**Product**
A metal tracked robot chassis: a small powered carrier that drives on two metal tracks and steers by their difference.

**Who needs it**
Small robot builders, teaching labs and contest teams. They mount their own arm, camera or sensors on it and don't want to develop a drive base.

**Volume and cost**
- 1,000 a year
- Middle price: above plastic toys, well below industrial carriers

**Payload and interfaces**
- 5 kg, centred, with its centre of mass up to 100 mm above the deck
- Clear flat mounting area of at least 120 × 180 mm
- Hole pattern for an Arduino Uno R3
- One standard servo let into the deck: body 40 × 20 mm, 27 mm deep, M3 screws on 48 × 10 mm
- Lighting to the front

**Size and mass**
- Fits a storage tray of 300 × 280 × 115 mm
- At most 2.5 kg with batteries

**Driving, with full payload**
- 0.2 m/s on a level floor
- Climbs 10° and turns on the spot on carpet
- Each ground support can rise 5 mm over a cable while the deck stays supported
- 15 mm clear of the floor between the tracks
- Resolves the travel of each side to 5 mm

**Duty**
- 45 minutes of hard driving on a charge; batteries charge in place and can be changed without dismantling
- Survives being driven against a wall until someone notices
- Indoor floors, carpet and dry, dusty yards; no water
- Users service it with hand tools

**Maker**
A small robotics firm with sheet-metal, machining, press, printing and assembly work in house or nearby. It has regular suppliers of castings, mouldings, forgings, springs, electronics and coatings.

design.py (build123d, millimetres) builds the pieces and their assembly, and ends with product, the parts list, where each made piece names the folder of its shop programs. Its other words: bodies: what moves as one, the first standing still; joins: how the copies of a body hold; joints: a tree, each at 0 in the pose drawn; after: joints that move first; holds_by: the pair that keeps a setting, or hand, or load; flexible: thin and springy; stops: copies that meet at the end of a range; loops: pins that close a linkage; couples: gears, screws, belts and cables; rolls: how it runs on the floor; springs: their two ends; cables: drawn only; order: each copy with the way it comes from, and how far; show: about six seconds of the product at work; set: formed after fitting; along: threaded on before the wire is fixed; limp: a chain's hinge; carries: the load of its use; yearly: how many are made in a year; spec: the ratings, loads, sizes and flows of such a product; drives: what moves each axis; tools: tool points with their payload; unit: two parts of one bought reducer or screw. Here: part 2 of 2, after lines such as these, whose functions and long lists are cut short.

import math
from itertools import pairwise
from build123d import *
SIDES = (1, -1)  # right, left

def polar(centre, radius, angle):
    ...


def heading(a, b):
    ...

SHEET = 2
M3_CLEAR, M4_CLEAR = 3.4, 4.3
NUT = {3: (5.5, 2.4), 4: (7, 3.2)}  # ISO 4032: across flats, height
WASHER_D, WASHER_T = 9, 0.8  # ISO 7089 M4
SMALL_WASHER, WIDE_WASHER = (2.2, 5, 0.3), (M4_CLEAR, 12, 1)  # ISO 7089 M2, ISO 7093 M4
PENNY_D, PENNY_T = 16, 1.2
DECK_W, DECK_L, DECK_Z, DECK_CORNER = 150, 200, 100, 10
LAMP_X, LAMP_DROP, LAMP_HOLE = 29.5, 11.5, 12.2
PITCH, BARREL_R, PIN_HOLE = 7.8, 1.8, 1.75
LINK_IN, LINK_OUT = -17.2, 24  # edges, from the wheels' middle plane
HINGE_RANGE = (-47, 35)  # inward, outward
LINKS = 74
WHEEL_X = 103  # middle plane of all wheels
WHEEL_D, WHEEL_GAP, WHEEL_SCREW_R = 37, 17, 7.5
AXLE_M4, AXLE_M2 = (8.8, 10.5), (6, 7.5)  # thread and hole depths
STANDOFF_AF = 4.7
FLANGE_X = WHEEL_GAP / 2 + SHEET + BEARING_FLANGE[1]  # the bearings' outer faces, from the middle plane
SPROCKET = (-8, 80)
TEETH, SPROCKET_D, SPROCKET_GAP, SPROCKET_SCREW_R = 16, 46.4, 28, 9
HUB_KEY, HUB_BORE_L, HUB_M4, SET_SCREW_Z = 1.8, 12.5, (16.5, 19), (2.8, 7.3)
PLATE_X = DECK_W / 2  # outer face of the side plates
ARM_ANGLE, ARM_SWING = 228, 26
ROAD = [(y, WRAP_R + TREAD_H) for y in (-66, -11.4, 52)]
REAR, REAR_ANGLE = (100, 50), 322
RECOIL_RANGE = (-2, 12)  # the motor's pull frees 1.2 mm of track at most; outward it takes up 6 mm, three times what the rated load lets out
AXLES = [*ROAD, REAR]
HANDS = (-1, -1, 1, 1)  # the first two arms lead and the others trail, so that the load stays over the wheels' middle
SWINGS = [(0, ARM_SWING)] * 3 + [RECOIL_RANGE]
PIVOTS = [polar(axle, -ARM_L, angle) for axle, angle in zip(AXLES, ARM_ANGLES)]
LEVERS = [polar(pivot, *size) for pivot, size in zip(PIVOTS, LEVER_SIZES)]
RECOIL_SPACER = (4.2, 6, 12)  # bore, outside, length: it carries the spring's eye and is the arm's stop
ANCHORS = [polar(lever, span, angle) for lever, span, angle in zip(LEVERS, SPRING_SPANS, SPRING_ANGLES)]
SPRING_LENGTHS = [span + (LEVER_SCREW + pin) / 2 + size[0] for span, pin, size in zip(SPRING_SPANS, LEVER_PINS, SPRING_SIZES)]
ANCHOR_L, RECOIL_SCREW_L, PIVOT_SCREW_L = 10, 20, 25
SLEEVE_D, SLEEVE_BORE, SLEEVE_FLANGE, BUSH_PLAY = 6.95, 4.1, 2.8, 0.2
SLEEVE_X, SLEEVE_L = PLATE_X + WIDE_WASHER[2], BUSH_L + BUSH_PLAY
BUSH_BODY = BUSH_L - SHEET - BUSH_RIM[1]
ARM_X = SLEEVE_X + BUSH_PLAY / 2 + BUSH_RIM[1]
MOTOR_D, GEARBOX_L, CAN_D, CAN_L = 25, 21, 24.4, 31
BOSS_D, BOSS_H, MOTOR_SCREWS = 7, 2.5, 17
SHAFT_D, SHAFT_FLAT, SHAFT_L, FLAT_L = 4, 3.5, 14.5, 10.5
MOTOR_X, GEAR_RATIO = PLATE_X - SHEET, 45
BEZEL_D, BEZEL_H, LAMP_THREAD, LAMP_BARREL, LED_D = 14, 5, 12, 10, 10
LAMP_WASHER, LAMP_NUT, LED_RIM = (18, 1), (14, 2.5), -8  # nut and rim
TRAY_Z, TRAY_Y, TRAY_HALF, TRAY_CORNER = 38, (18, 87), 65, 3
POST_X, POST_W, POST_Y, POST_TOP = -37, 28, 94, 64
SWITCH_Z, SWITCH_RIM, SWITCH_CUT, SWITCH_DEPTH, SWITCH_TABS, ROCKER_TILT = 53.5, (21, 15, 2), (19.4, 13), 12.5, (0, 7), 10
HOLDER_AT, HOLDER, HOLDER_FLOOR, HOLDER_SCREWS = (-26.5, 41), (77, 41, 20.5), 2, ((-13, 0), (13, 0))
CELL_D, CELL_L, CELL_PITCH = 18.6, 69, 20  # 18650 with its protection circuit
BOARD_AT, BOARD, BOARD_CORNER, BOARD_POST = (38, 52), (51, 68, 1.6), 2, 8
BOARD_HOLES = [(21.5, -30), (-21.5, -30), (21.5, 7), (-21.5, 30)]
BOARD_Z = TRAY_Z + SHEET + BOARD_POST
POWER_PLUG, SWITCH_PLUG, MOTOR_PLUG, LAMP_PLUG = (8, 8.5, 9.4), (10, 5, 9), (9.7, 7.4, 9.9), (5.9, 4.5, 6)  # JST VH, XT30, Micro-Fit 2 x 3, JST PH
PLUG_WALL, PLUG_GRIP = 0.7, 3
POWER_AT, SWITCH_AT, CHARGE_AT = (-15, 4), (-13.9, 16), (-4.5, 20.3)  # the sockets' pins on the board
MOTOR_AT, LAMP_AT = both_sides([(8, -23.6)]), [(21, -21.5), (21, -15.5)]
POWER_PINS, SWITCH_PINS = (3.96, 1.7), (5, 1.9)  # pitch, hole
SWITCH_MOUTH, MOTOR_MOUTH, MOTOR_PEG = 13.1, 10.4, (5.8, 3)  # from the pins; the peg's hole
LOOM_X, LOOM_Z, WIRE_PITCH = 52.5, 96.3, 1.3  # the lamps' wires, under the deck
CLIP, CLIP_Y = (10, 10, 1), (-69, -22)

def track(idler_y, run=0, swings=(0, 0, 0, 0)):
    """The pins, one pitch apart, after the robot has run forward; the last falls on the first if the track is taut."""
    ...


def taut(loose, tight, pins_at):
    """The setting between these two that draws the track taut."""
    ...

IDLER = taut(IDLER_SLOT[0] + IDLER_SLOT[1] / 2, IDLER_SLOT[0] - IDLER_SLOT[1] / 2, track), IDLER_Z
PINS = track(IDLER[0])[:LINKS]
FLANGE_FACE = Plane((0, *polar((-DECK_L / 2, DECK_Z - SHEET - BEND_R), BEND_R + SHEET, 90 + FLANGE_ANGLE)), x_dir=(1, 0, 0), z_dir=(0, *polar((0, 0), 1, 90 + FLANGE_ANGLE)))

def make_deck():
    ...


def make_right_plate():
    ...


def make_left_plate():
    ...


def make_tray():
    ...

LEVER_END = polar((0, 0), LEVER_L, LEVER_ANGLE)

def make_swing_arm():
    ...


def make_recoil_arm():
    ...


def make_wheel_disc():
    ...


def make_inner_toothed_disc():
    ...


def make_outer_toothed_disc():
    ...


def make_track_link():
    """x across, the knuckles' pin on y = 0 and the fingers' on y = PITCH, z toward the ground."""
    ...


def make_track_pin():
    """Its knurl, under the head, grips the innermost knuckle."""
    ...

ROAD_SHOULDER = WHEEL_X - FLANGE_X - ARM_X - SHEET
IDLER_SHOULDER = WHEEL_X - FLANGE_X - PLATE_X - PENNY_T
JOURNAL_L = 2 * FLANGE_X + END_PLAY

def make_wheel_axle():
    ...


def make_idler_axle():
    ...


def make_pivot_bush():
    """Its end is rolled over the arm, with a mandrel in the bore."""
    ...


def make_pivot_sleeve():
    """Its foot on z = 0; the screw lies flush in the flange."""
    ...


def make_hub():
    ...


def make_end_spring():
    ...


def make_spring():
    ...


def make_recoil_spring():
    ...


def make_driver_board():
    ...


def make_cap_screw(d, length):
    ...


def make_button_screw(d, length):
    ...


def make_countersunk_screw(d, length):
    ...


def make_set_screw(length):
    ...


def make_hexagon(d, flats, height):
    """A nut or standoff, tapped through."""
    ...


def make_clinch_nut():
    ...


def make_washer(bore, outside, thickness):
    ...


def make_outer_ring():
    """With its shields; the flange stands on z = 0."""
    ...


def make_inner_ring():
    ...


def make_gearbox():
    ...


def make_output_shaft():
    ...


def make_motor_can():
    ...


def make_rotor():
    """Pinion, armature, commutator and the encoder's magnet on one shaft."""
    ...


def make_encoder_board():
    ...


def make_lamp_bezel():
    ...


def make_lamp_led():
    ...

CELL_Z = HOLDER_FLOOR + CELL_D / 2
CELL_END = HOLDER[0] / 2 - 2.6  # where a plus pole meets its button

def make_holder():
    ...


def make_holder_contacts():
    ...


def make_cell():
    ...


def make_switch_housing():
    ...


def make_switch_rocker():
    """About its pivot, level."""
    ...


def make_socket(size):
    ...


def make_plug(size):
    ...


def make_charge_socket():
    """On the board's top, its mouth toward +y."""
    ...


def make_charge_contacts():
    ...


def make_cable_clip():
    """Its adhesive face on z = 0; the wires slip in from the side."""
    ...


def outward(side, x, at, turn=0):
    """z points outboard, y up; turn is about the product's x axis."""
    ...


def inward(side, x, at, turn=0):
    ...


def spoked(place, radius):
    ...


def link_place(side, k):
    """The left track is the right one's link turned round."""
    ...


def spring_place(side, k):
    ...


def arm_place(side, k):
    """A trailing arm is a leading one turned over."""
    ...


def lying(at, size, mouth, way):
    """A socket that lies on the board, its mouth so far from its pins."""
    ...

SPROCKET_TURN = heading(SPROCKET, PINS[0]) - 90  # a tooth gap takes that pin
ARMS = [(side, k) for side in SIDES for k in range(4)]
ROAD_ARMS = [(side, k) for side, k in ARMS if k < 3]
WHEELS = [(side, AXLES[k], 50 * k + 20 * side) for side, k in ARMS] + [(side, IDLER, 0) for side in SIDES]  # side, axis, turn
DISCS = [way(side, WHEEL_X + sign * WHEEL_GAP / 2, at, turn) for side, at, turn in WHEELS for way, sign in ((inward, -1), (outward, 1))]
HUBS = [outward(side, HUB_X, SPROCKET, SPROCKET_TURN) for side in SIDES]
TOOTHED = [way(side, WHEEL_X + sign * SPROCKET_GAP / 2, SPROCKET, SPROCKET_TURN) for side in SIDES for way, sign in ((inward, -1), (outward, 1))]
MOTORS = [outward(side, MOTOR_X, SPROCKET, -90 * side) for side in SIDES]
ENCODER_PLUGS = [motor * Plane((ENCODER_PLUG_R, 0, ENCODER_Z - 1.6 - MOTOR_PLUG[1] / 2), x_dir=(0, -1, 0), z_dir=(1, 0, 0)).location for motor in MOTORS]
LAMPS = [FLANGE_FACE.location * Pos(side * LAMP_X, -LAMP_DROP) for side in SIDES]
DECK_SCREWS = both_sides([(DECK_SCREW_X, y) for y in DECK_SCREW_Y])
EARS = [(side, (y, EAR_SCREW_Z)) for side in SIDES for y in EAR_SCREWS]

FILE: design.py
ON_TRAY, ON_BOARD = Pos(*HOLDER_AT, TRAY_Z + SHEET), Pos(*BOARD_AT, BOARD_Z + BOARD[2])
SWITCH_SOCKET, MOTOR_SOCKETS = lying(SWITCH_AT, SWITCH_PLUG, SWITCH_MOUTH, (-1, 0, 0)), [lying(at, MOTOR_PLUG, MOTOR_MOUTH, (0, -1, 0)) for at in MOTOR_AT]
SWITCH = Location((POST_X, POST_Y, SWITCH_Z), (-90, 0, 0))
FACE, FLIP = Pos(0, 0, SHEET), Rot(180, 0, 0)

if __name__ == "__main__":
    link, pin, disc, arm, bush, spring, hub = make_track_link(), make_track_pin(), make_wheel_disc(), make_swing_arm(), make_pivot_bush(), make_spring(), make_hub()
    wheel_axle, idler_axle, inner_toothed, outer_toothed = make_wheel_axle(), make_idler_axle(), make_inner_toothed_disc(), make_outer_toothed_disc()
    m2x5, m3x5, m3x6, m3x8, m4x8, m4x12, m4x16, recoil_screw = (make_cap_screw(*size) for size in ((2, 5), (3, 5), (3, 6), (3, 8), (4, 8), (4, 12), (4, 16), (4, RECOIL_SCREW_L)))
    button = make_button_screw(3, ANCHOR_L)
    countersunk, pivot_screw, set_screw = make_countersunk_screw(3, 8), make_countersunk_screw(4, PIVOT_SCREW_L), make_set_screw(4)
    sleeve, end_spring, recoil_arm, recoil_spring, clip = make_pivot_sleeve(), make_end_spring(), make_recoil_arm(), make_recoil_spring(), make_cable_clip()
    clinch_nut, spacer, small_washer, wide_washer = make_clinch_nut(), make_washer(*RECOIL_SPACER), make_washer(*SMALL_WASHER), make_washer(*WIDE_WASHER)
    m3_nut, m4_nut, washer, penny = make_hexagon(3, *NUT[3]), make_hexagon(4, *NUT[4]), make_washer(M4_CLEAR, WASHER_D, WASHER_T), make_washer(M4_CLEAR, PENNY_D, PENNY_T)
    wheel_post, sprocket_post, board_post = (make_hexagon(3, STANDOFF_AF, length) for length in (WHEEL_GAP, SPROCKET_GAP, BOARD_POST))
    outer_ring, inner_ring, cell = make_outer_ring(), make_inner_ring(), make_cell()
    gearbox, shaft, can, rotor, encoder = make_gearbox(), make_output_shaft(), make_motor_can(), make_rotor(), make_encoder_board()
    bezel, led, lamp_washer, lamp_nut = make_lamp_bezel(), make_lamp_led(), make_washer(LAMP_HOLE, *LAMP_WASHER), make_hexagon(LAMP_THREAD, *LAMP_NUT)
    sockets, plugs = ({size: make(size) for size in (POWER_PLUG, SWITCH_PLUG, MOTOR_PLUG, LAMP_PLUG)} for make in (make_socket, make_plug))
    assembly = Compound(children=[
        Location() * make_deck(),  # Deck-1
        Location() * make_right_plate(),  # Right plate-1
        Location() * make_left_plate(),  # Left plate-1
        *[Pos(x, y, DECK_Z) * m3x8 for x, y in DECK_SCREWS],  # Deck screw
        *[Pos(x, y, DECK_Z - 2 * SHEET) * FLIP * clinch_nut for x, y in DECK_SCREWS],  # Deck nut
        *[place * bezel for place in LAMPS],  # Lamp bezel
        *[place * led for place in LAMPS],  # Lamp LED
        *[place * lamp_washer for place in LAMPS],  # Lamp washer
        *[place * Pos(0, 0, -SHEET) * FLIP * lamp_nut for place in LAMPS],  # Lamp nut
        *[Pos(LOOM_X, y, DECK_Z - SHEET) * clip for y in CLIP_Y],  # Cable clip
        *[place * gearbox for place in MOTORS],  # Gearbox
        *[place * can for place in MOTORS],  # Motor can
        *[place * rotor for place in MOTORS],  # Motor rotor
        *[place * encoder for place in MOTORS],  # Encoder board
        *[place * sockets[MOTOR_PLUG] for place in ENCODER_PLUGS],  # Encoder socket
        *[place * plugs[MOTOR_PLUG] for place in ENCODER_PLUGS],  # Encoder plug
        *[outward(side, MOTOR_X, SPROCKET, SPROCKET_TURN) * shaft for side in SIDES],  # Output shaft
        *[place * Pos(0, way * MOTOR_SCREWS / 2, SHEET) * m3x5 for place in MOTORS for way in SIDES],  # Motor screw
        *[place * hub for place in HUBS],  # Hub
        *[place * Location((0, SHAFT_FLAT - SHAFT_D / 2 + 4, z), (-90, 0, 0)) * set_screw for place in HUBS for z in SET_SCREW_Z],  # Set screw
        *[place * inner_toothed for place in TOOTHED[::2]],  # Inner toothed disc
        *[place * outer_toothed for place in TOOTHED[1::2]],  # Outer toothed disc
        *[spoke * sprocket_post for place in TOOTHED[::2] for spoke in spoked(place * Rot(0, 180, 0), SPROCKET_SCREW_R)],  # Sprocket standoff
        *[spoke * m3x8 for place in TOOTHED for spoke in spoked(place * FACE, SPROCKET_SCREW_R)],  # Sprocket screw
        *[place * FACE * washer for place in TOOTHED[1::2]],  # Hub washer
        *[place * Pos(0, 0, SHEET + WASHER_T) * m4x16 for place in TOOTHED[1::2]],  # Hub screw
        *[outward(side, PLATE_X, PIVOTS[k]) * wide_washer for side, k in ARMS],  # Pivot washer
        *[inward(side, ARM_X + SHEET + BUSH_BODY, PIVOTS[k]) * bush for side, k in ARMS],  # Pivot bush
        *[outward(side, SLEEVE_X, PIVOTS[k]) * sleeve for side, k in ARMS],  # Pivot sleeve
        *[outward(side, SLEEVE_X + SLEEVE_L + SLEEVE_FLANGE, PIVOTS[k]) * pivot_screw for side, k in ARMS],  # Pivot screw
        *[inward(side, MOTOR_X, PIVOTS[k]) * m4_nut for side, k in ARMS],  # Pivot nut
        *[arm_place(side, k) * arm for side, k in ROAD_ARMS],  # Swing arm
        *[outward(side, MOTOR_X + ANCHOR_L, LEVERS[k]) * button for side, k in ROAD_ARMS],  # Lever screw
        *[outward(side, ARM_X + SHEET, LEVERS[k]) * m3_nut for side, k in ROAD_ARMS],  # Lever nut
        *[outward(side, MOTOR_X + ANCHOR_L, ANCHORS[k]) * button for side, k in ROAD_ARMS],  # Anchor screw
        *[outward(side, PLATE_X, ANCHORS[k]) * m3_nut for side, k in ROAD_ARMS],  # Anchor nut
        *[spring_place(side, 1) * spring for side in SIDES],  # Spring
        *[spring_place(side, k) * end_spring for side in SIDES for k in (0, 2)],  # End spring
        *[arm_place(side, 3) * recoil_arm for side in SIDES],  # Recoil arm
        *[inward(side, ARM_X, REAR) * spacer for side in SIDES],  # Recoil spacer
        *[inward(side, ARM_X - RECOIL_SPACER[2], REAR) * washer for side in SIDES],  # Recoil washer
        *[inward(side, ARM_X - RECOIL_SPACER[2] - WASHER_T, REAR) * recoil_screw for side in SIDES],  # Recoil screw
        *[inward(side, PLATE_X - ANCHOR_L, ANCHORS[3]) * button for side in SIDES],  # Recoil anchor screw
        *[inward(side, MOTOR_X, ANCHORS[3]) * m3_nut for side in SIDES],  # Recoil anchor nut
        *[spring_place(side, 3) * recoil_spring for side in SIDES],  # Recoil spring
        *[outward(side, ARM_X + SHEET, AXLES[k]) * wheel_axle for side, k in ARMS],  # Wheel axle
        *[inward(side, ARM_X, AXLES[k]) * m4x8 for side, k in ROAD_ARMS],  # Axle screw
        *[outward(side, PLATE_X + PENNY_T, IDLER) * idler_axle for side in SIDES],  # Idler axle
        *[way(side, x, IDLER) * penny for side in SIDES for way, x in ((outward, PLATE_X), (inward, MOTOR_X))],  # Idler washer
        *[inward(side, MOTOR_X - PENNY_T, IDLER) * m4x12 for side in SIDES],  # Idler screw
        *[place * disc for place in DISCS],  # Wheel disc
        *[spoke * wheel_post for place in DISCS[::2] for spoke in spoked(place * Rot(0, 180, 0), WHEEL_SCREW_R)],  # Wheel standoff
        *[spoke * m3x8 for place in DISCS for spoke in spoked(place * FACE, WHEEL_SCREW_R)],  # Wheel screw
        *[place * FACE * outer_ring for place in DISCS],  # Outer ring
        *[place * FACE * inner_ring for place in DISCS],  # Inner ring
        *[outward(side, WHEEL_X - FLANGE_X + JOURNAL_L, at) * small_washer for side, at, turn in WHEELS],  # Retaining washer
        *[outward(side, WHEEL_X - FLANGE_X + JOURNAL_L + SMALL_WASHER[2], at) * m2x5 for side, at, turn in WHEELS],  # Retaining screw
        *[link_place(side, k) * link for side in SIDES for k in range(LINKS)],  # Track link
        *[link_place(side, k) * Location((LINK_IN, 0, 0), (0, 90, 0)) * pin for side in SIDES for k in range(LINKS)],  # Track pin
        Location() * make_tray(),  # Tray-1
        *[outward(side, PLATE_X, at) * m3x6 for side, at in EARS],  # Tray screw
        *[inward(side, MOTOR_X - SHEET, at) * clinch_nut for side, at in EARS],  # Tray nut
        ON_TRAY * make_holder(),  # Cell holder-1
        ON_TRAY * make_holder_contacts(),  # Holder contacts-1
        *[ON_TRAY * Pos(x, y, HOLDER_FLOOR) * countersunk for x, y in HOLDER_SCREWS],  # Holder screw
        *[ON_TRAY * Pos(x, y, -SHEET) * FLIP * m3_nut for x, y in HOLDER_SCREWS],  # Holder nut
        *[ON_TRAY * Location((way * (CELL_END - CELL_L), way * CELL_PITCH / 2, CELL_Z), (0, 90 * way, 0)) * cell for way in SIDES],  # Cell
        SWITCH * make_switch_housing(),  # Switch housing-1
        SWITCH * Location((0, 0, 1), (0, ROCKER_TILT, 0)) * make_switch_rocker(),  # Switch rocker-1
        Pos(*BOARD_AT, BOARD_Z) * make_driver_board(),  # Driver board-1
        *[Pos(*BOARD_AT) * Pos(x, y, TRAY_Z + SHEET) * board_post for x, y in BOARD_HOLES],  # Board standoff
        *[Pos(*BOARD_AT) * Pos(x, y, TRAY_Z) * FLIP * m3x5 for x, y in BOARD_HOLES],  # Standoff screw
        *[ON_BOARD * Pos(x, y) * m3x5 for x, y in BOARD_HOLES],  # Board screw
        ON_BOARD * Pos(*POWER_AT) * sockets[POWER_PLUG],  # Power socket-1
        ON_BOARD * Pos(*POWER_AT) * plugs[POWER_PLUG],  # Power plug-1
        SWITCH_SOCKET * sockets[SWITCH_PLUG],  # Switch socket-1
        SWITCH_SOCKET * plugs[SWITCH_PLUG],  # Switch plug-1
        ON_BOARD * Pos(*CHARGE_AT) * make_charge_socket(),  # Charge socket-1
        ON_BOARD * Pos(*CHARGE_AT) * make_charge_contacts(),  # Charge contacts-1
        *[place * sockets[MOTOR_PLUG] for place in MOTOR_SOCKETS],  # Motor socket
        *[place * plugs[MOTOR_PLUG] for place in MOTOR_SOCKETS],  # Motor plug
        *[ON_BOARD * Pos(*at) * sockets[LAMP_PLUG] for at in LAMP_AT],  # Lamp socket
        *[ON_BOARD * Pos(*at) * plugs[LAMP_PLUG] for at in LAMP_AT],  # Lamp plug
    ])


def named(piece, *numbers):
    """Copies by their numbers from 0."""
    return [f"{piece}-{n + 1}" for n in numbers]


def batch(piece, size, k=0):
    """The k-th set of so many copies."""
    return named(piece, *range(size * k, size * (k + 1)))


def put(copies, way=None, travel=0):
    return {"put": copies, "from": list(way), "travel": travel} if way else {"put": copies}


def thread(d, pitch, start, end, male=False):
    return {"male": male, "d": d, "pitch": pitch, "from": list(start), "to": list(end)}


def standoff(length, grams):
    return {"bought": f"hexagon standoff M3 x {length}, female-female, {STANDOFF_AF} across flats, brass", "material": "brass", "finish": "brass", "grams": grams,
            "threads": [thread(3, 0.5, (0, 0, 0), (0, 0, length))]}


def axle_threads(shoulder):
    return [thread(4, 0.7, (0, 0, 0), (0, 0, AXLE_M4[0])), thread(2, 0.4, (0, 0, shoulder + JOURNAL_L), (0, 0, shoulder + JOURNAL_L - AXLE_M2[0]))]


def stainless(size):
    return {"bought": size, "finish": "stainless steel"}


def connector(role, bought, finish, grams):
    return {f"{role} {half}": {"bought": bought, "material": "PA6", "finish": finish, "grams": grams} for half in ("socket", "plug")}


GOLD = {"material": "aluminium 5052-H32", "finish": "#e8b820 anodised aluminium"}
MOTOR_VOLTS, MOTOR_RPM, RATED_TORQUE, STALL_TORQUE, CELL_VOLTS = 9, 150, 0.29, 0.93, 7.4
MOTOR = f"gear motor {MOTOR_D} mm with spur gearbox {GEAR_RATIO}:1 and Hall encoder, {MOTOR_VOLTS} V, {MOTOR_RPM} rpm, {RATED_TORQUE} N m, stall {STALL_TORQUE} N m 4.5 A"
LAMP = "panel lamp 12 mm, white LED 10 mm, 3 V 20 mA, chrome bezel"
BEARING = "flanged ball bearing MF84ZZ 4 x 8 x 3"
HOLDER_NAME = f"battery holder 2 x 18650, 77 x 41 x 20.5, 18 AWG leads, {CELL_VOLTS} V"
MICRO_FIT = "Micro-Fit 3.0 connector, 6 poles, 5 A"
JACK_NAME = "right-angle power jack DC-005, 5.5 x 2.1, 2.5 A"
SWITCH_NAME = "snap-in main switch KCD1-101, 1-pole, 10 A"
SIDE_NAMES = ("right", "left")
ARM_NAMES = [f"{side} {place} arm" for side in SIDE_NAMES for place in ("first", "second", "third", "rear")]
WHEEL_NAMES = [name.replace("arm", "wheel") for name in ARM_NAMES] + [f"{side} idler" for side in SIDE_NAMES]
PLATES = ("Right plate-1", "Left plate-1")
AXLE_NAMES = batch("Wheel axle", 8) + batch("Idler axle", 2)
CRANKS = [[f"Recoil {part}-{n + 1}" for part in ("arm", "spacer", "washer", "screw")] if k == 3
          else [f"{piece}-{3 * n + k + 1}" for piece in ("Swing arm", "Lever screw", "Lever nut", "Axle screw")] for n in range(2) for k in range(4)]
SPRINGS = [copy for n in range(2) for copy in (f"End spring-{2 * n + 1}", f"Spring-{n + 1}", f"End spring-{2 * n + 2}", f"Recoil spring-{n + 1}")]
SOCKETS = ["Power socket-1", "Switch socket-1", *batch("Motor socket", 2), *batch("Lamp socket", 2)]
ABOVE, BELOW = (0, 0, 1), (0, 0, -1)


def wheel_steps(k):
    out, back = (WHEELS[k][0], 0, 0), (-WHEELS[k][0], 0, 0)
    return {"group": WHEEL_NAMES[k], "steps": [
        put(named("Wheel disc", 2 * k)),
        put(named("Outer ring", 2 * k) + named("Inner ring", 2 * k), back, 6),
        put(batch("Wheel standoff", 3, k), out, 6),
        put(batch("Wheel screw", 3, 2 * k), back, 10),
        put(named("Wheel disc", 2 * k + 1), out, 6),
        put(batch("Wheel screw", 3, 2 * k + 1), out, 10),
        put(named("Outer ring", 2 * k + 1) + named("Inner ring", 2 * k + 1), out, 6),
    ]}


def arm_steps(k):
    side = ARMS[k][0]
    return {"group": ARM_NAMES[k], "steps": [
        put(CRANKS[k][:1]),
        put(named("Pivot bush", k), (side, 0, 0), 6),
        *[put([AXLE_NAMES[k]], (side, 0, 0), 5), put(CRANKS[k][3:], (-side, 0, 0), 10)] * (ARMS[k] in ROAD_ARMS),
    ]}


def track_steps(n):
    """The track is laid link by link, each one's knuckles over the fingers of the one before; the last is swung down from inside."""
    side, first = SIDES[n], n * LINKS
    closing = min(range(LINKS), key=lambda k: math.dist(PINS[k], (ROAD[1][0], 0)))  # it is closed on the ground
    laid = [(closing + side * k) % LINKS for k in range(1, LINKS + 1)]
    ways = {k: Plane(link_place(side, k)) for k in laid}
    last = ways[laid[-1]]
    return [
        put(named("Track link", first + laid[0])),
        *[put(named("Track link", first + k), ways[k].z_dir, 14) for k in laid[1:-1]],
        {"put": named("Track link", first + laid[-1]), "turn": {"at": last.origin, "axis": last.x_dir, "angle": -40}, "path": [last.y_dir * 1.2, last.z_dir * -12, last.x_dir * 45]},
        put(batch("Track pin", LINKS, n), (-side, 0, 0), 44),
    ]


def side_steps(n):
    """One side: wheels and sprocket are set into the track, and this onto the axles of the plate with its motor, arms and springs."""
    side, name = SIDES[n], SIDE_NAMES[n]
    out, back = (side, 0, 0), (-side, 0, 0)
    wheels = [8 + n, *range(4 * n, 4 * n + 4)[::-1]]
    inside = [(0, 19, -3), (0, -20, -2), (0, -2, 9), (0, 0, 9), (0, 2, 9)]
    motor = [copy for piece in ("Gearbox", "Motor can", "Motor rotor", "Output shaft", "Encoder board") for copy in named(piece, n)]
    return [
        {"group": f"{name} motor", "steps": [put(motor), put(named("Encoder socket", n), back, 5)]},
        *[wheel_steps(k) for k in wheels],
        *[arm_steps(k) for k in wheels[1:]],
        {"group": f"{name} sprocket", "steps": [
            put(named("Inner toothed disc", n)),
            put(batch("Sprocket standoff", 3, n), out, 6),
            put(batch("Sprocket screw", 3, 2 * n), back, 10),
            put(named("Outer toothed disc", n), out, 6),
            put(batch("Sprocket screw", 3, 2 * n + 1), out, 10),
            put(named("Hub", n), back, 40),
            put(named("Hub washer", n), out, 5),
            put(named("Hub screw", n), out, 18),
        ]},
        {"group": f"{name} running gear", "steps": [
            *track_steps(n),
            {"put": [f"@{name} sprocket"], "path": [(0, 0, -14), (side * 60, 0, 0)]},
            *[{"put": [f"@{WHEEL_NAMES[k]}"], "path": [way, (side * 60, 0, 0)]} for k, way in zip(wheels, inside)],
        ]},
        {"group": f"{name} side", "steps": [
            put([PLATES[n]]),
            put(named("Deck nut", *range(n, 8, 2)), BELOW, 4),
            put([f"@{name} motor"], back, 20),
            put(batch("Motor screw", 2, n), out, 8),
            put(batch("Pivot washer", 4, n), out, 5),
            *[put([f"@{ARM_NAMES[k]}"], out, 8) for k in wheels[1:]],
            put(batch("Pivot sleeve", 4, n), out, 18),
            put(batch("Pivot screw", 4, n), out, 28),
            put(batch("Pivot nut", 4, n), back, 10),
            put(batch("Lever nut", 3, n) + batch("Anchor nut", 3, n), out, 5),
            put(SPRINGS[4 * n:4 * n + 3], out, 10),
            put(batch("Lever screw", 3, n) + batch("Anchor screw", 3, n), out, 12),
            put([AXLE_NAMES[4 * n + 3]], out, 5),
            put(named("Recoil spacer", n) + named("Recoil anchor nut", n), back, 14),
            put(named("Recoil spring", n), back, 10),
            put(named("Recoil washer", n), back, 5),
            put(named("Recoil screw", n) + named("Recoil anchor screw", n), back, 22),
            put(named("Idler washer", 2 * n), out, 5),
            put(named("Idler axle", n), out, 5),
            put(named("Idler washer", 2 * n + 1), back, 5),
            put(named("Idler screw", n), back, 14),
            put([f"@{name} running gear"], out, 45),
            put(named("Retaining washer", *wheels), out, 5),
            put(named("Retaining screw", *wheels), out, 8),
            put(batch("Set screw", 2, n), (0, *polar((0, 0), 1, 90 + SPROCKET_TURN)), 8),
        ]},
    ]


LEAD = LINKS - 1  # the link that is leaving the sprocket; the others hang on it, pin by pin


def bends(run=0, swings=(0, 0, 0, 0)):
    """The track's bend at each of its hinges, by the pin's number."""
    headings = [heading(a, b) for a, b in pairwise(track(IDLER[0], run, swings))]
    return {k: (headings[k] - headings[k - 1] + 180) % 360 - 180 for k in range(LEAD)}


BENDS = bends()


def hinges(bent, sides):
    return {f"{side} hinge {k + 1}": round(bend - BENDS[k], 3) for side in sides for k, bend in bent.items()}


def running(run):
    """Every joint of the running gear, after a run forward."""
    return {"roll": run, **{wheel: math.degrees(2 * run / WHEEL_D) for wheel in WHEEL_NAMES},
            **{f"{side} sprocket": 360 * run / (TEETH * PITCH) for side in SIDE_NAMES}, **hinges(bends(run), SIDE_NAMES)}


def sprung(lifts, run):
    """Arms and track with the road wheels lifted; the rear arm takes up the slack."""
    swings = (*lifts, taut(*RECOIL_RANGE, lambda swing: track(IDLER[0], run, (*lifts, swing))))
    return {name: round(swings[k % 4], 2) for k, name in enumerate(ARM_NAMES)} | hinges(bends(run, swings), SIDE_NAMES)


def slackened(n):
    """One side at full bump, its track lying round the whole way of the rear wheel."""
    low, high = RECOIL_RANGE
    held = (*[ARM_SWING] * 3, low, (low + high) / 2)
    swings = (*held, taut(high - 1, high + 1, lambda swing: track(IDLER[0], 0, (*held, swing))))
    return dict.fromkeys(ARM_NAMES[4 * n:4 * n + 3], ARM_SWING) | hinges(bends(0, swings), SIDE_NAMES[n:n + 1])


RUN = [k * PITCH / 4 for k in range(4 * 12 + 1)]
BUMP = [ARM_SWING * k / 6 for k in (*range(1, 7), *range(5, -1, -1))]


def lead(d, colour, *corners):
    """A wire through its corners, which are rounded at three and a third diameters."""
    points = [Vector(corner) for corner in corners]
    ways = [(b - a).normalized() for a, b in pairwise(points)]
    through = [(points[0], ways[0])]
    for corner, before, after in zip(points[1:], ways, ways[1:]):
        reach = 10 / 3 * d * math.tan(math.radians(before.get_angle(after) / 2))
        through += [(corner - before * reach, before), (corner + after * reach, after)]
    return {"d": d, "finish": f"{colour} plastic", "through": [["frame", list(at), list(way)] for at, way in through + [(points[-1], ways[-1])]]}


def above(place, size, x=0, height=0):
    """Where a wire leaves a plug, or so far straight on from there."""
    return (place * Pos(x, 0, size[2] + PLUG_GRIP + height)).position


def motor_lead(n):
    """Two cores of 20 AWG and four of 26 AWG, down from the encoder and back to the board's front edge."""
    start, end = above(ENCODER_PLUGS[n], MOTOR_PLUG), above(MOTOR_SOCKETS[n], MOTOR_PLUG)
    return lead(3.6, "black", start, start - (0, 0, 17), end - (0, 11, 0), end)


def lamp_lead(n, way, colour):
    """Behind the flange to the right, back through the clips under the deck, and down over the motor."""
    plug, lane = ON_BOARD * Pos(*LAMP_AT[n]), LOOM_X + WIRE_PITCH * (way / 2 + 1 - 2 * n)
    leg, end = [(LAMPS[n] * Pos(1.3 * way, 0, z)).position for z in (-LAMP_BARREL, -LAMP_BARREL - 7 + 1.3 * way - 4 * n)], above(plug, LAMP_PLUG, way)
    return lead(1.1, colour, *leg, (lane, leg[1].Y + 3, LOOM_Z), (lane, SPROCKET[0] + MOTOR_D / 2, LOOM_Z), (end.X, end.Y, LOOM_Z - 20), end)


def cell_lead(way, colour):
    tag, end = (ON_TRAY * Pos(HOLDER[0] / 2 - 2.5, way * CELL_PITCH / 2, CELL_Z + 6.5)).position, above(ON_BOARD * Pos(*POWER_AT), POWER_PLUG, 2 * way)
    return lead(2, colour, tag, (tag.X, tag.Y, end.Z + 7), end + (0, 0, 7), end)


def switch_lead(k):
    """Low along the back of the holder, out of the cells' way."""
    tag, end = (SWITCH * Pos(SWITCH_TABS[k], 0, -SWITCH_DEPTH - 7.5)).position, above(SWITCH_SOCKET, SWITCH_PLUG, SWITCH_PINS[0] * (0.5 - k))
    lane = tag.Y - 10.5 + 3 * k
    return lead(2, "red", tag, (tag.X, lane, tag.Z), (end.X - 22, lane, tag.Z), end - (6, 0, 0), end)


product = {
    "name": "Tracked robot chassis with metal tracks and sprung road wheels",
    "yearly": 1000,
    "pieces": {
        "Deck": {"folder": "deck", **GOLD},
        **{f"{name} plate": {"folder": f"{name.lower()}_plate", **GOLD, "threads": [thread(3, 0.5, (side * PLATE_X, *at), (side * MOTOR_X, *at)) for at in ANCHORS]}
           for name, side in zip(("Right", "Left"), SIDES)},
        "Tray": {"folder": "tray", **GOLD},
        "Swing arm": {"folder": "swing_arm", **GOLD, "material": "aluminium 6061-T6", "threads": [thread(3, 0.5, (*LEVER_END, 0), (*LEVER_END, SHEET))]},
        "Recoil arm": {"folder": "recoil_arm", "material": "structural steel S355", "finish": "zinc steel"},
        "Wheel disc": {"folder": "wheel_disc", **GOLD},
        "Inner toothed disc": {"folder": "inner_toothed_disc", **GOLD},
        "Outer toothed disc": {"folder": "outer_toothed_disc", **GOLD},
        "Hub": {"folder": "hub", "material": "aluminium 6061-T6", "finish": "aluminium"},
        "Wheel axle": {"folder": "wheel_axle", "material": "stainless steel 303", "finish": "stainless steel", "threads": axle_threads(ROAD_SHOULDER)},
        "Idler axle": {"folder": "idler_axle", "material": "stainless steel 303", "finish": "stainless steel", "threads": axle_threads(IDLER_SHOULDER)},
        "Pivot bush": {"folder": "pivot_bush", "material": "brass C260", "finish": "brass", "set": True},
        "Pivot sleeve": {"folder": "pivot_sleeve", "material": "stainless steel 303", "finish": "stainless steel"},
        "End spring": {"folder": "end_spring", "material": "spring steel", "finish": "zinc steel"},
        "Spring": {"folder": "spring", "material": "spring steel", "finish": "zinc steel"},
        "Recoil spring": {"folder": "recoil_spring", "material": "spring steel", "finish": "zinc steel"},
        "Track link": {"folder": "track_link", "material": "zinc", "finish": "zinc"},
        "Track pin": {"folder": "track_pin", "material": "cold-heading steel C10C", "finish": "zinc steel"},
        "Driver board": {"folder": "driver_board", "material": "FR4"},
        **{name: stainless("ISO4762 M3x8") for name in ("Deck screw", "Wheel screw", "Sprocket screw")},
        **{name: stainless("ISO4762 M3x5") for name in ("Motor screw", "Board screw", "Standoff screw")},
        **{name: stainless(f"ISO7380 M3x{ANCHOR_L}") for name in ("Lever screw", "Anchor screw", "Recoil anchor screw")},
        **{name: stainless("ISO4032 M3") for name in ("Lever nut", "Anchor nut", "Recoil anchor nut", "Holder nut")},
        **{name: {"bought": "CLINCH M3"} for name in ("Deck nut", "Tray nut")},
        "Tray screw": stainless("ISO4762 M3x6"),
        "Idler screw": stainless("ISO4762 M4x12"),
        "Pivot screw": stainless(f"ISO10642 M4x{PIVOT_SCREW_L}"),
        "Recoil screw": stainless(f"ISO4762 M4x{RECOIL_SCREW_L}"),
        "Recoil spacer": {"bought": "steel round spacer M4 x 12, plain, outside 6", "material": "steel", "finish": "zinc steel", "grams": 1.4},
        **{name: stainless("ISO7089 M4") for name in ("Hub washer", "Recoil washer")},
        "Retaining washer": stainless("ISO7089 M2"),
        "Pivot washer": {"bought": "large or penny washer ISO7093 M4, 12 x 1, zinc steel", "material": "steel", "finish": "zinc steel", "grams": 0.8},
        "Axle screw": stainless("ISO4762 M4x8"),
        "Hub screw": stainless("ISO4762 M4x16"),
        "Retaining screw": stainless("ISO4762 M2x5"),
        "Holder screw": stainless("ISO10642 M3x8"),
        "Set screw": {"bought": "ISO4026 M3x4"},
        "Pivot nut": stainless("ISO4032 M4"),
        "Idler washer": {"bought": "large or penny washer M4, 16 x 1.2, zinc steel", "material": "steel", "finish": "zinc steel", "grams": 1.8},
        "Wheel standoff": standoff(WHEEL_GAP, 1.9),
        "Sprocket standoff": standoff(SPROCKET_GAP, 3.4),
        "Board standoff": standoff(BOARD_POST, 0.9),
        "Outer ring": {"bought": BEARING, "material": "steel", "finish": "steel", "grams": 0.5},
        "Inner ring": {"bought": BEARING, "material": "steel", "finish": "steel", "grams": 0.15},
        "Gearbox": {"bought": MOTOR, "material": "steel", "finish": "zinc steel", "grams": 38,
                    "threads": [thread(3, 0.5, (0, way * MOTOR_SCREWS / 2, 0), (0, way * MOTOR_SCREWS / 2, -4.5)) for way in SIDES]},
        "Motor can": {"bought": MOTOR, "material": "steel", "finish": "zinc steel", "grams": 34},
        "Motor rotor": {"bought": MOTOR, "material": "steel", "finish": "blackened steel", "grams": 20},
        "Output shaft": {"bought": MOTOR, "material": "steel", "finish": "steel", "grams": 5},
        "Encoder board": {"bought": MOTOR, "material": "FR4", "finish": "green paint", "grams": 2},
        **connector("Encoder", MICRO_FIT, "black plastic", 1),
        "Lamp bezel": {"bought": LAMP, "material": "brass", "finish": "chrome", "grams": 4,
                       "threads": [thread(LAMP_THREAD, 0.75, (0, 0, LAMP_WASHER[1]), (0, 0, LAMP_WASHER[1] - LAMP_BARREL), male=True)]},
        "Lamp LED": {"bought": LAMP, "material": "acrylic", "finish": "clear", "grams": 1.2},
        "Lamp washer": {"bought": "plastic washer M12, 12.2 x 18 x 1, nylon", "material": "PA6", "finish": "#ead9c0 plastic", "grams": 0.2},
        "Lamp nut": {"bought": "panel nut M12 x 0.75, 14 across flats", "material": "brass", "finish": "nickel", "grams": 1.2,
                     "threads": [thread(LAMP_THREAD, 0.75, (0, 0, 0), (0, 0, LAMP_NUT[1]))]},
        "Cable clip": {"bought": "self-adhesive cable clip 10 x 10, nylon", "material": "PA6", "finish": "white plastic", "grams": 0.25},
        "Cell holder": {"bought": HOLDER_NAME, "material": "ABS", "finish": "black plastic", "grams": 14},
        "Holder contacts": {"bought": HOLDER_NAME, "material": "spring steel, nickel plated", "finish": "nickel", "grams": 1.3, "flexible": True},
        "Cell": {"bought": "protected lithium cell 18.6 x 69, 3.7 V, 2600 mAh, 10 A", "material": "steel", "finish": "blue plastic", "grams": 47},
        "Switch housing": {"bought": SWITCH_NAME, "material": "pa66", "finish": "black plastic", "grams": 3},
        "Switch rocker": {"bought": SWITCH_NAME, "material": "pa66", "finish": "red plastic", "grams": 1},
        **connector("Power", "JST VH connector, 2 poles, 10 A", "white plastic", 0.7),
        **connector("Switch", "XT30 connector, 2 poles, 15 A", "yellow plastic", 1),
        "Charge socket": {"bought": JACK_NAME, "material": "pbt", "finish": "black plastic", "grams": 1.2},
        "Charge contacts": {"bought": JACK_NAME, "material": "brass, nickel-plated", "finish": "nickel", "grams": 0.4},
        **connector("Motor", MICRO_FIT, "black plastic", 1),
        **connector("Lamp", "JST PH connector, 2 poles, 2 A", "white plastic", 0.2),
    },
    "bodies": {
        "frame": ["Deck-1"],
        **{f"{side} sprocket": [copy for piece, count in (("Output shaft", 1), ("Hub", 1), ("Set screw", 2), ("Inner toothed disc", 1), ("Outer toothed disc", 1), ("Sprocket standoff", 3),
                                                          ("Sprocket screw", 6), ("Hub washer", 1), ("Hub screw", 1)) for copy in batch(piece, count, n)] for n, side in enumerate(SIDE_NAMES)},
        **{f"{side} rotor": named("Motor rotor", n) for n, side in enumerate(SIDE_NAMES)},
        **{name: CRANKS[k] + [copy for piece, count in (("Pivot bush", 1), ("Wheel axle", 1), ("Inner ring", 2), ("Retaining washer", 1), ("Retaining screw", 1))
                              for copy in batch(piece, count, k)] for k, name in enumerate(ARM_NAMES)},
        **{name: [copy for piece, count in (("Wheel disc", 2), ("Wheel standoff", 3), ("Wheel screw", 6), ("Outer ring", 2)) for copy in batch(piece, count, k)] for k, name in enumerate(WHEEL_NAMES)},
        **{f"{side} link {k + 1}": named("Track link", n * LINKS + k) + named("Track pin", n * LINKS + k) for n, side in enumerate(SIDE_NAMES) for k in range(LINKS)},
        "rocker": ["Switch rocker-1"],
    },
    # Every screw and nut of motors, hubs, wheels, arms and frame goes in with medium thread locker, which is not listed as a join
    "joins": [
        *[[ring, disc, "press"] for ring, disc in zip(batch("Outer ring", 20), batch("Wheel disc", 20))],
        *[[pin, link, "press"] for pin, link in zip(batch("Track pin", 2 * LINKS), batch("Track link", 2 * LINKS))],
        *[[bush, crank[0], "stake"] for bush, crank in zip(batch("Pivot bush", 8), CRANKS)],
        *[[nut, PLATES[k % 2], "press"] for k, nut in enumerate(batch("Deck nut", 8))],
        *[[nut, "Tray-1", "press"] for nut in batch("Tray nut", 4)],
        *[[socket, "Driver board-1", "solder"] for socket in SOCKETS + ["Charge socket-1"]],
        *[[socket, board, "solder"] for socket, board in zip(batch("Encoder socket", 2), batch("Encoder board", 2))],
        *[[clip, "Deck-1", "glue"] for clip in batch("Cable clip", 2)],
        ["Switch housing-1", "Tray-1", "snap"],
        *[[cell, "Cell holder-1", "snap"] for cell in batch("Cell", 2)],
    ],

    "joints": [
        *[{"name": f"{name} {part}", "type": "hinge", "on": "frame", "moves": f"{name} {part}", "at": [side * x, *SPROCKET], "axis": [1, 0, 0]}
          for part, x in (("sprocket", MOTOR_X), ("rotor", MOTOR_X - GEARBOX_L)) for name, side in zip(SIDE_NAMES, SIDES)],
        # A rear arm swings out only as far as the road arms have let the track go
        *[{"name": name, "type": "hinge", "on": "frame", "moves": name, "at": [side * (ARM_X + SHEET / 2), *PIVOTS[k]], "axis": [HANDS[k], 0, 0], "range": list(SWINGS[k]),
           **({"after": slackened(SIDES.index(side))} if k == 3 else {})}
          for name, (side, k) in zip(ARM_NAMES, ARMS)],
        # Each idler can also be set 10 mm along its slot, and is clamped there by its screw; it is set so that the rear arm stands as drawn
        *[{"name": name, "type": "hinge", "on": carrier, "moves": name, "at": [side * WHEEL_X, *at], "axis": [1, 0, 0]}
          for name, carrier, (side, at, turn) in zip(WHEEL_NAMES, ARM_NAMES + ["frame"] * 2, WHEELS)],
        *[{"name": f"{name} track", "type": "slide", "on": "frame", "moves": f"{name} link {LEAD + 1}", "at": [side * WHEEL_X, *PINS[LEAD]],
           "axis": [0, *polar((0, 0), 1, heading(PINS[0], PINS[LEAD]))], "range": [0, RUN[-1]]}
          for name, side in zip(SIDE_NAMES, SIDES)],
        *[{"name": f"{name} hinge {k + 1}", "type": "hinge", "on": f"{name} link {k or LINKS}", "moves": f"{name} link {k + 1}", "at": [side * WHEEL_X, *PINS[k]], "axis": [1, 0, 0],
           "range": [end - bend for end in HINGE_RANGE], "limp": True} for name, side in zip(SIDE_NAMES, SIDES) for k, bend in BENDS.items()],
        # The rocker is held at both ends by the switch's own spring
        {"name": "main switch", "type": "hinge", "on": "frame", "moves": "rocker", "at": [POST_X, POST_Y + 1, SWITCH_Z], "axis": [0, 0, 1], "range": [0, 2 * ROCKER_TILT],
         "holds_by": ["Switch rocker-1", "Switch housing-1"]},
    ],
    "stops": [{"joint": name, "at": end, "between": [CRANKS[k][1], PLATES[k // 4]]} for k, name in enumerate(ARM_NAMES) for end in SWINGS[k % 4]],
    "springs": [{"copy": copy, "from": [name, list(spring_place(*arm).position)], "to": ["frame", list((spring_place(*arm) * Pos(0, 0, length)).position)]}
                for name, arm, copy, length in zip(ARM_NAMES, ARMS, SPRINGS, SPRING_LENGTHS * 2)],
    "loops": [{"between": [f"{name} link {LEAD}", f"{name} link {LEAD + 1}"], "at": [side * WHEEL_X, *PINS[LEAD]], "axis": [1, 0, 0]} for name, side in zip(SIDE_NAMES, SIDES)],
    "couples": [
        *[{"follows": f"{side} rotor", "drive": f"{side} sprocket", "ratio": GEAR_RATIO, "between": [f"Motor rotor-{n + 1}", f"Output shaft-{n + 1}"], "unit": True} for n, side in enumerate(SIDE_NAMES)],
        *[{"follows": f"{side} track", "drive": f"{side} sprocket", "ratio": TEETH * PITCH / 360, "between": [f"Track link-{n * LINKS + LEAD + 1}", f"Outer toothed disc-{n + 1}"]}
          for n, side in enumerate(SIDE_NAMES)],
    ],
    # Stall torque and free speed are what the 9 V motors give on two cells: 38 N a track at 3.7 A, and 0.26 m/s
    "drives": [{"joint": f"{side} sprocket", "by": [f"Motor can-{n + 1}", f"Motor rotor-{n + 1}"], "rated": RATED_TORQUE,
                "peak": round(STALL_TORQUE * CELL_VOLTS / MOTOR_VOLTS, 2), "speed": round(6 * MOTOR_RPM * CELL_VOLTS / MOTOR_VOLTS)} for n, side in enumerate(SIDE_NAMES)],
    "tools": [{"on": "Deck-1", "at": [0, 0, DECK_Z], "payload_kg": 5}],
    "carries": [{"on": ["Deck-1"], "newtons": 50}],
    # Rail VM: two protected 18650 cells in series, 7.4 V, 2.6 A at rated load, 7.6 A with both bridges at their limit; red and black leads to J1,
    # the 10 A fuse F1 in its holder, the main switch on J2 (a plug of another kind), and Q1, which blocks cells that are put in the wrong way round.
    # Charging: the cells stay in; an 8.4 V 1 A lithium charger plugs into J8 at the rear, and feeds them through D1 and the resettable fuse F4.
    # Rail +3V3: from VM by the regulator U3, 0.12 A, and 0.35 A in the radio's bursts.
    # Right and left motor: a bridge of four transistors each on VM, whose gate drivers U1 and U2 keep the dead time and chop the current at 3.8 A,
    # by two cores of the six-core cables on J3 and J4, with 5 A plugs at both ends.
    # Each driver reports its current to the controller; the resettable fuses F2 and F3 (1.5 A) cut off a motor that stays stalled.
    # Their Hall encoders: +3V3, ground and two inputs each of the radio controller U4, by the other four cores.
    # Lamps: 16 to 20 mA each from VM through R8 and R9, by the pairs on J5 and J6.
    # Stop: the main switch cuts VM
    "cables": [
        *[motor_lead(n) for n in range(2)],
        *[lamp_lead(n, way, colour) for n in range(2) for way, colour in zip(SIDES, ("red", "black"))],
        *[cell_lead(way, colour) for way, colour in zip(SIDES, ("red", "black"))],
        *[switch_lead(k) for k in range(2)],
    ],
    "order": [
        *side_steps(0),
        *side_steps(1),
        {"group": "board", "steps": [put(["Driver board-1"]), put(SOCKETS, ABOVE, 5), put(["Charge socket-1", "Charge contacts-1"], ABOVE, 6)]},
        put(["Tray-1"]),
        *[put(batch("Tray nut", 2, n), (-side, 0, 0), 4) for n, side in enumerate(SIDES)],
        put(batch("Board standoff", 4), ABOVE, 5),
        put(batch("Standoff screw", 4), BELOW, 8),
        put(["@board"], ABOVE, 20),
        put(batch("Board screw", 4), ABOVE, 20),
        put(["Cell holder-1", "Holder contacts-1"], ABOVE, 26),
        put(batch("Holder screw", 2), ABOVE, 30),
        put(batch("Holder nut", 2), BELOW, 8),
        put(["Switch housing-1", "Switch rocker-1"], (0, 1, 0), 25),
        *[step for n, side in enumerate(SIDES) for step in (put([f"@{SIDE_NAMES[n]} side"], (side, 0, 0), 75), put(batch("Tray screw", 2, n), (side, 0, 0), 10))],
        put(batch("Encoder plug", 2), BELOW, 12),
        put(batch("Motor plug", 2), (0, -1, 0), 12),
        put(["Switch plug-1"], (-1, 0, 0), 12),
        put(["Power plug-1", *batch("Lamp plug", 2)], ABOVE, 12),
        {"group": "deck", "steps": [
            put(["Deck-1"]),
            put(batch("Lamp washer", 2), FLANGE_FACE.z_dir, 5),
            *[put(named("Lamp bezel", n) + named("Lamp LED", n), FLANGE_FACE.z_dir, 15) for n in range(2)],
            put(batch("Lamp nut", 2), -FLANGE_FACE.z_dir, 10),
            put(batch("Cable clip", 2), BELOW, 8),
        ]},
        put(["@deck"], ABOVE, 40),
        put(batch("Deck screw", 8), ABOVE, 10),
        # The cells go in from the rear, under the deck and over the switch; the front one passes through the rear one's bay
        {"put": ["Cell-2"], "path": [(0, 0, 14), (0, CELL_PITCH, 0), (0, 0, 10), (0, 65, 0)]},
        {"put": ["Cell-1"], "path": [(0, 0, 24), (0, 65, 0)]},
    ],
    "rolls": {"along": [0, -1, 0], "wheels": []},  # no wheel touches the floor: it runs on its tracks, and steers by their difference
    "show": [
        {"move": {"main switch": 2 * ROCKER_TILT}, "seconds": 0.3},
        {"light": True, "seconds": 0.2},
        *[{"move": running(run), "seconds": 0.04, "steady": True} for run in RUN[1:]],
        *[{"move": sprung((lift, 0, 0), RUN[-1]), "seconds": 0.05, "steady": True} for lift in BUMP],
        *[{"move": {f"{side} second arm": lift for side in SIDE_NAMES}, "seconds": 0.25} for lift in (ARM_SWING, 0)],
        *[{"move": sprung((0, 0, lift), RUN[-1]), "seconds": 0.05, "steady": True} for lift in BUMP],
        *[{"move": running(run), "seconds": 0.04, "steady": True} for run in RUN[-2::-1]],
    ],
    "spec": {
        "grams": 2050,
        "volts": CELL_VOLTS,
        "loads": [{"joint": f"{side} sprocket", "newton_metres": STALL_TORQUE} for side in SIDE_NAMES],
    },
}
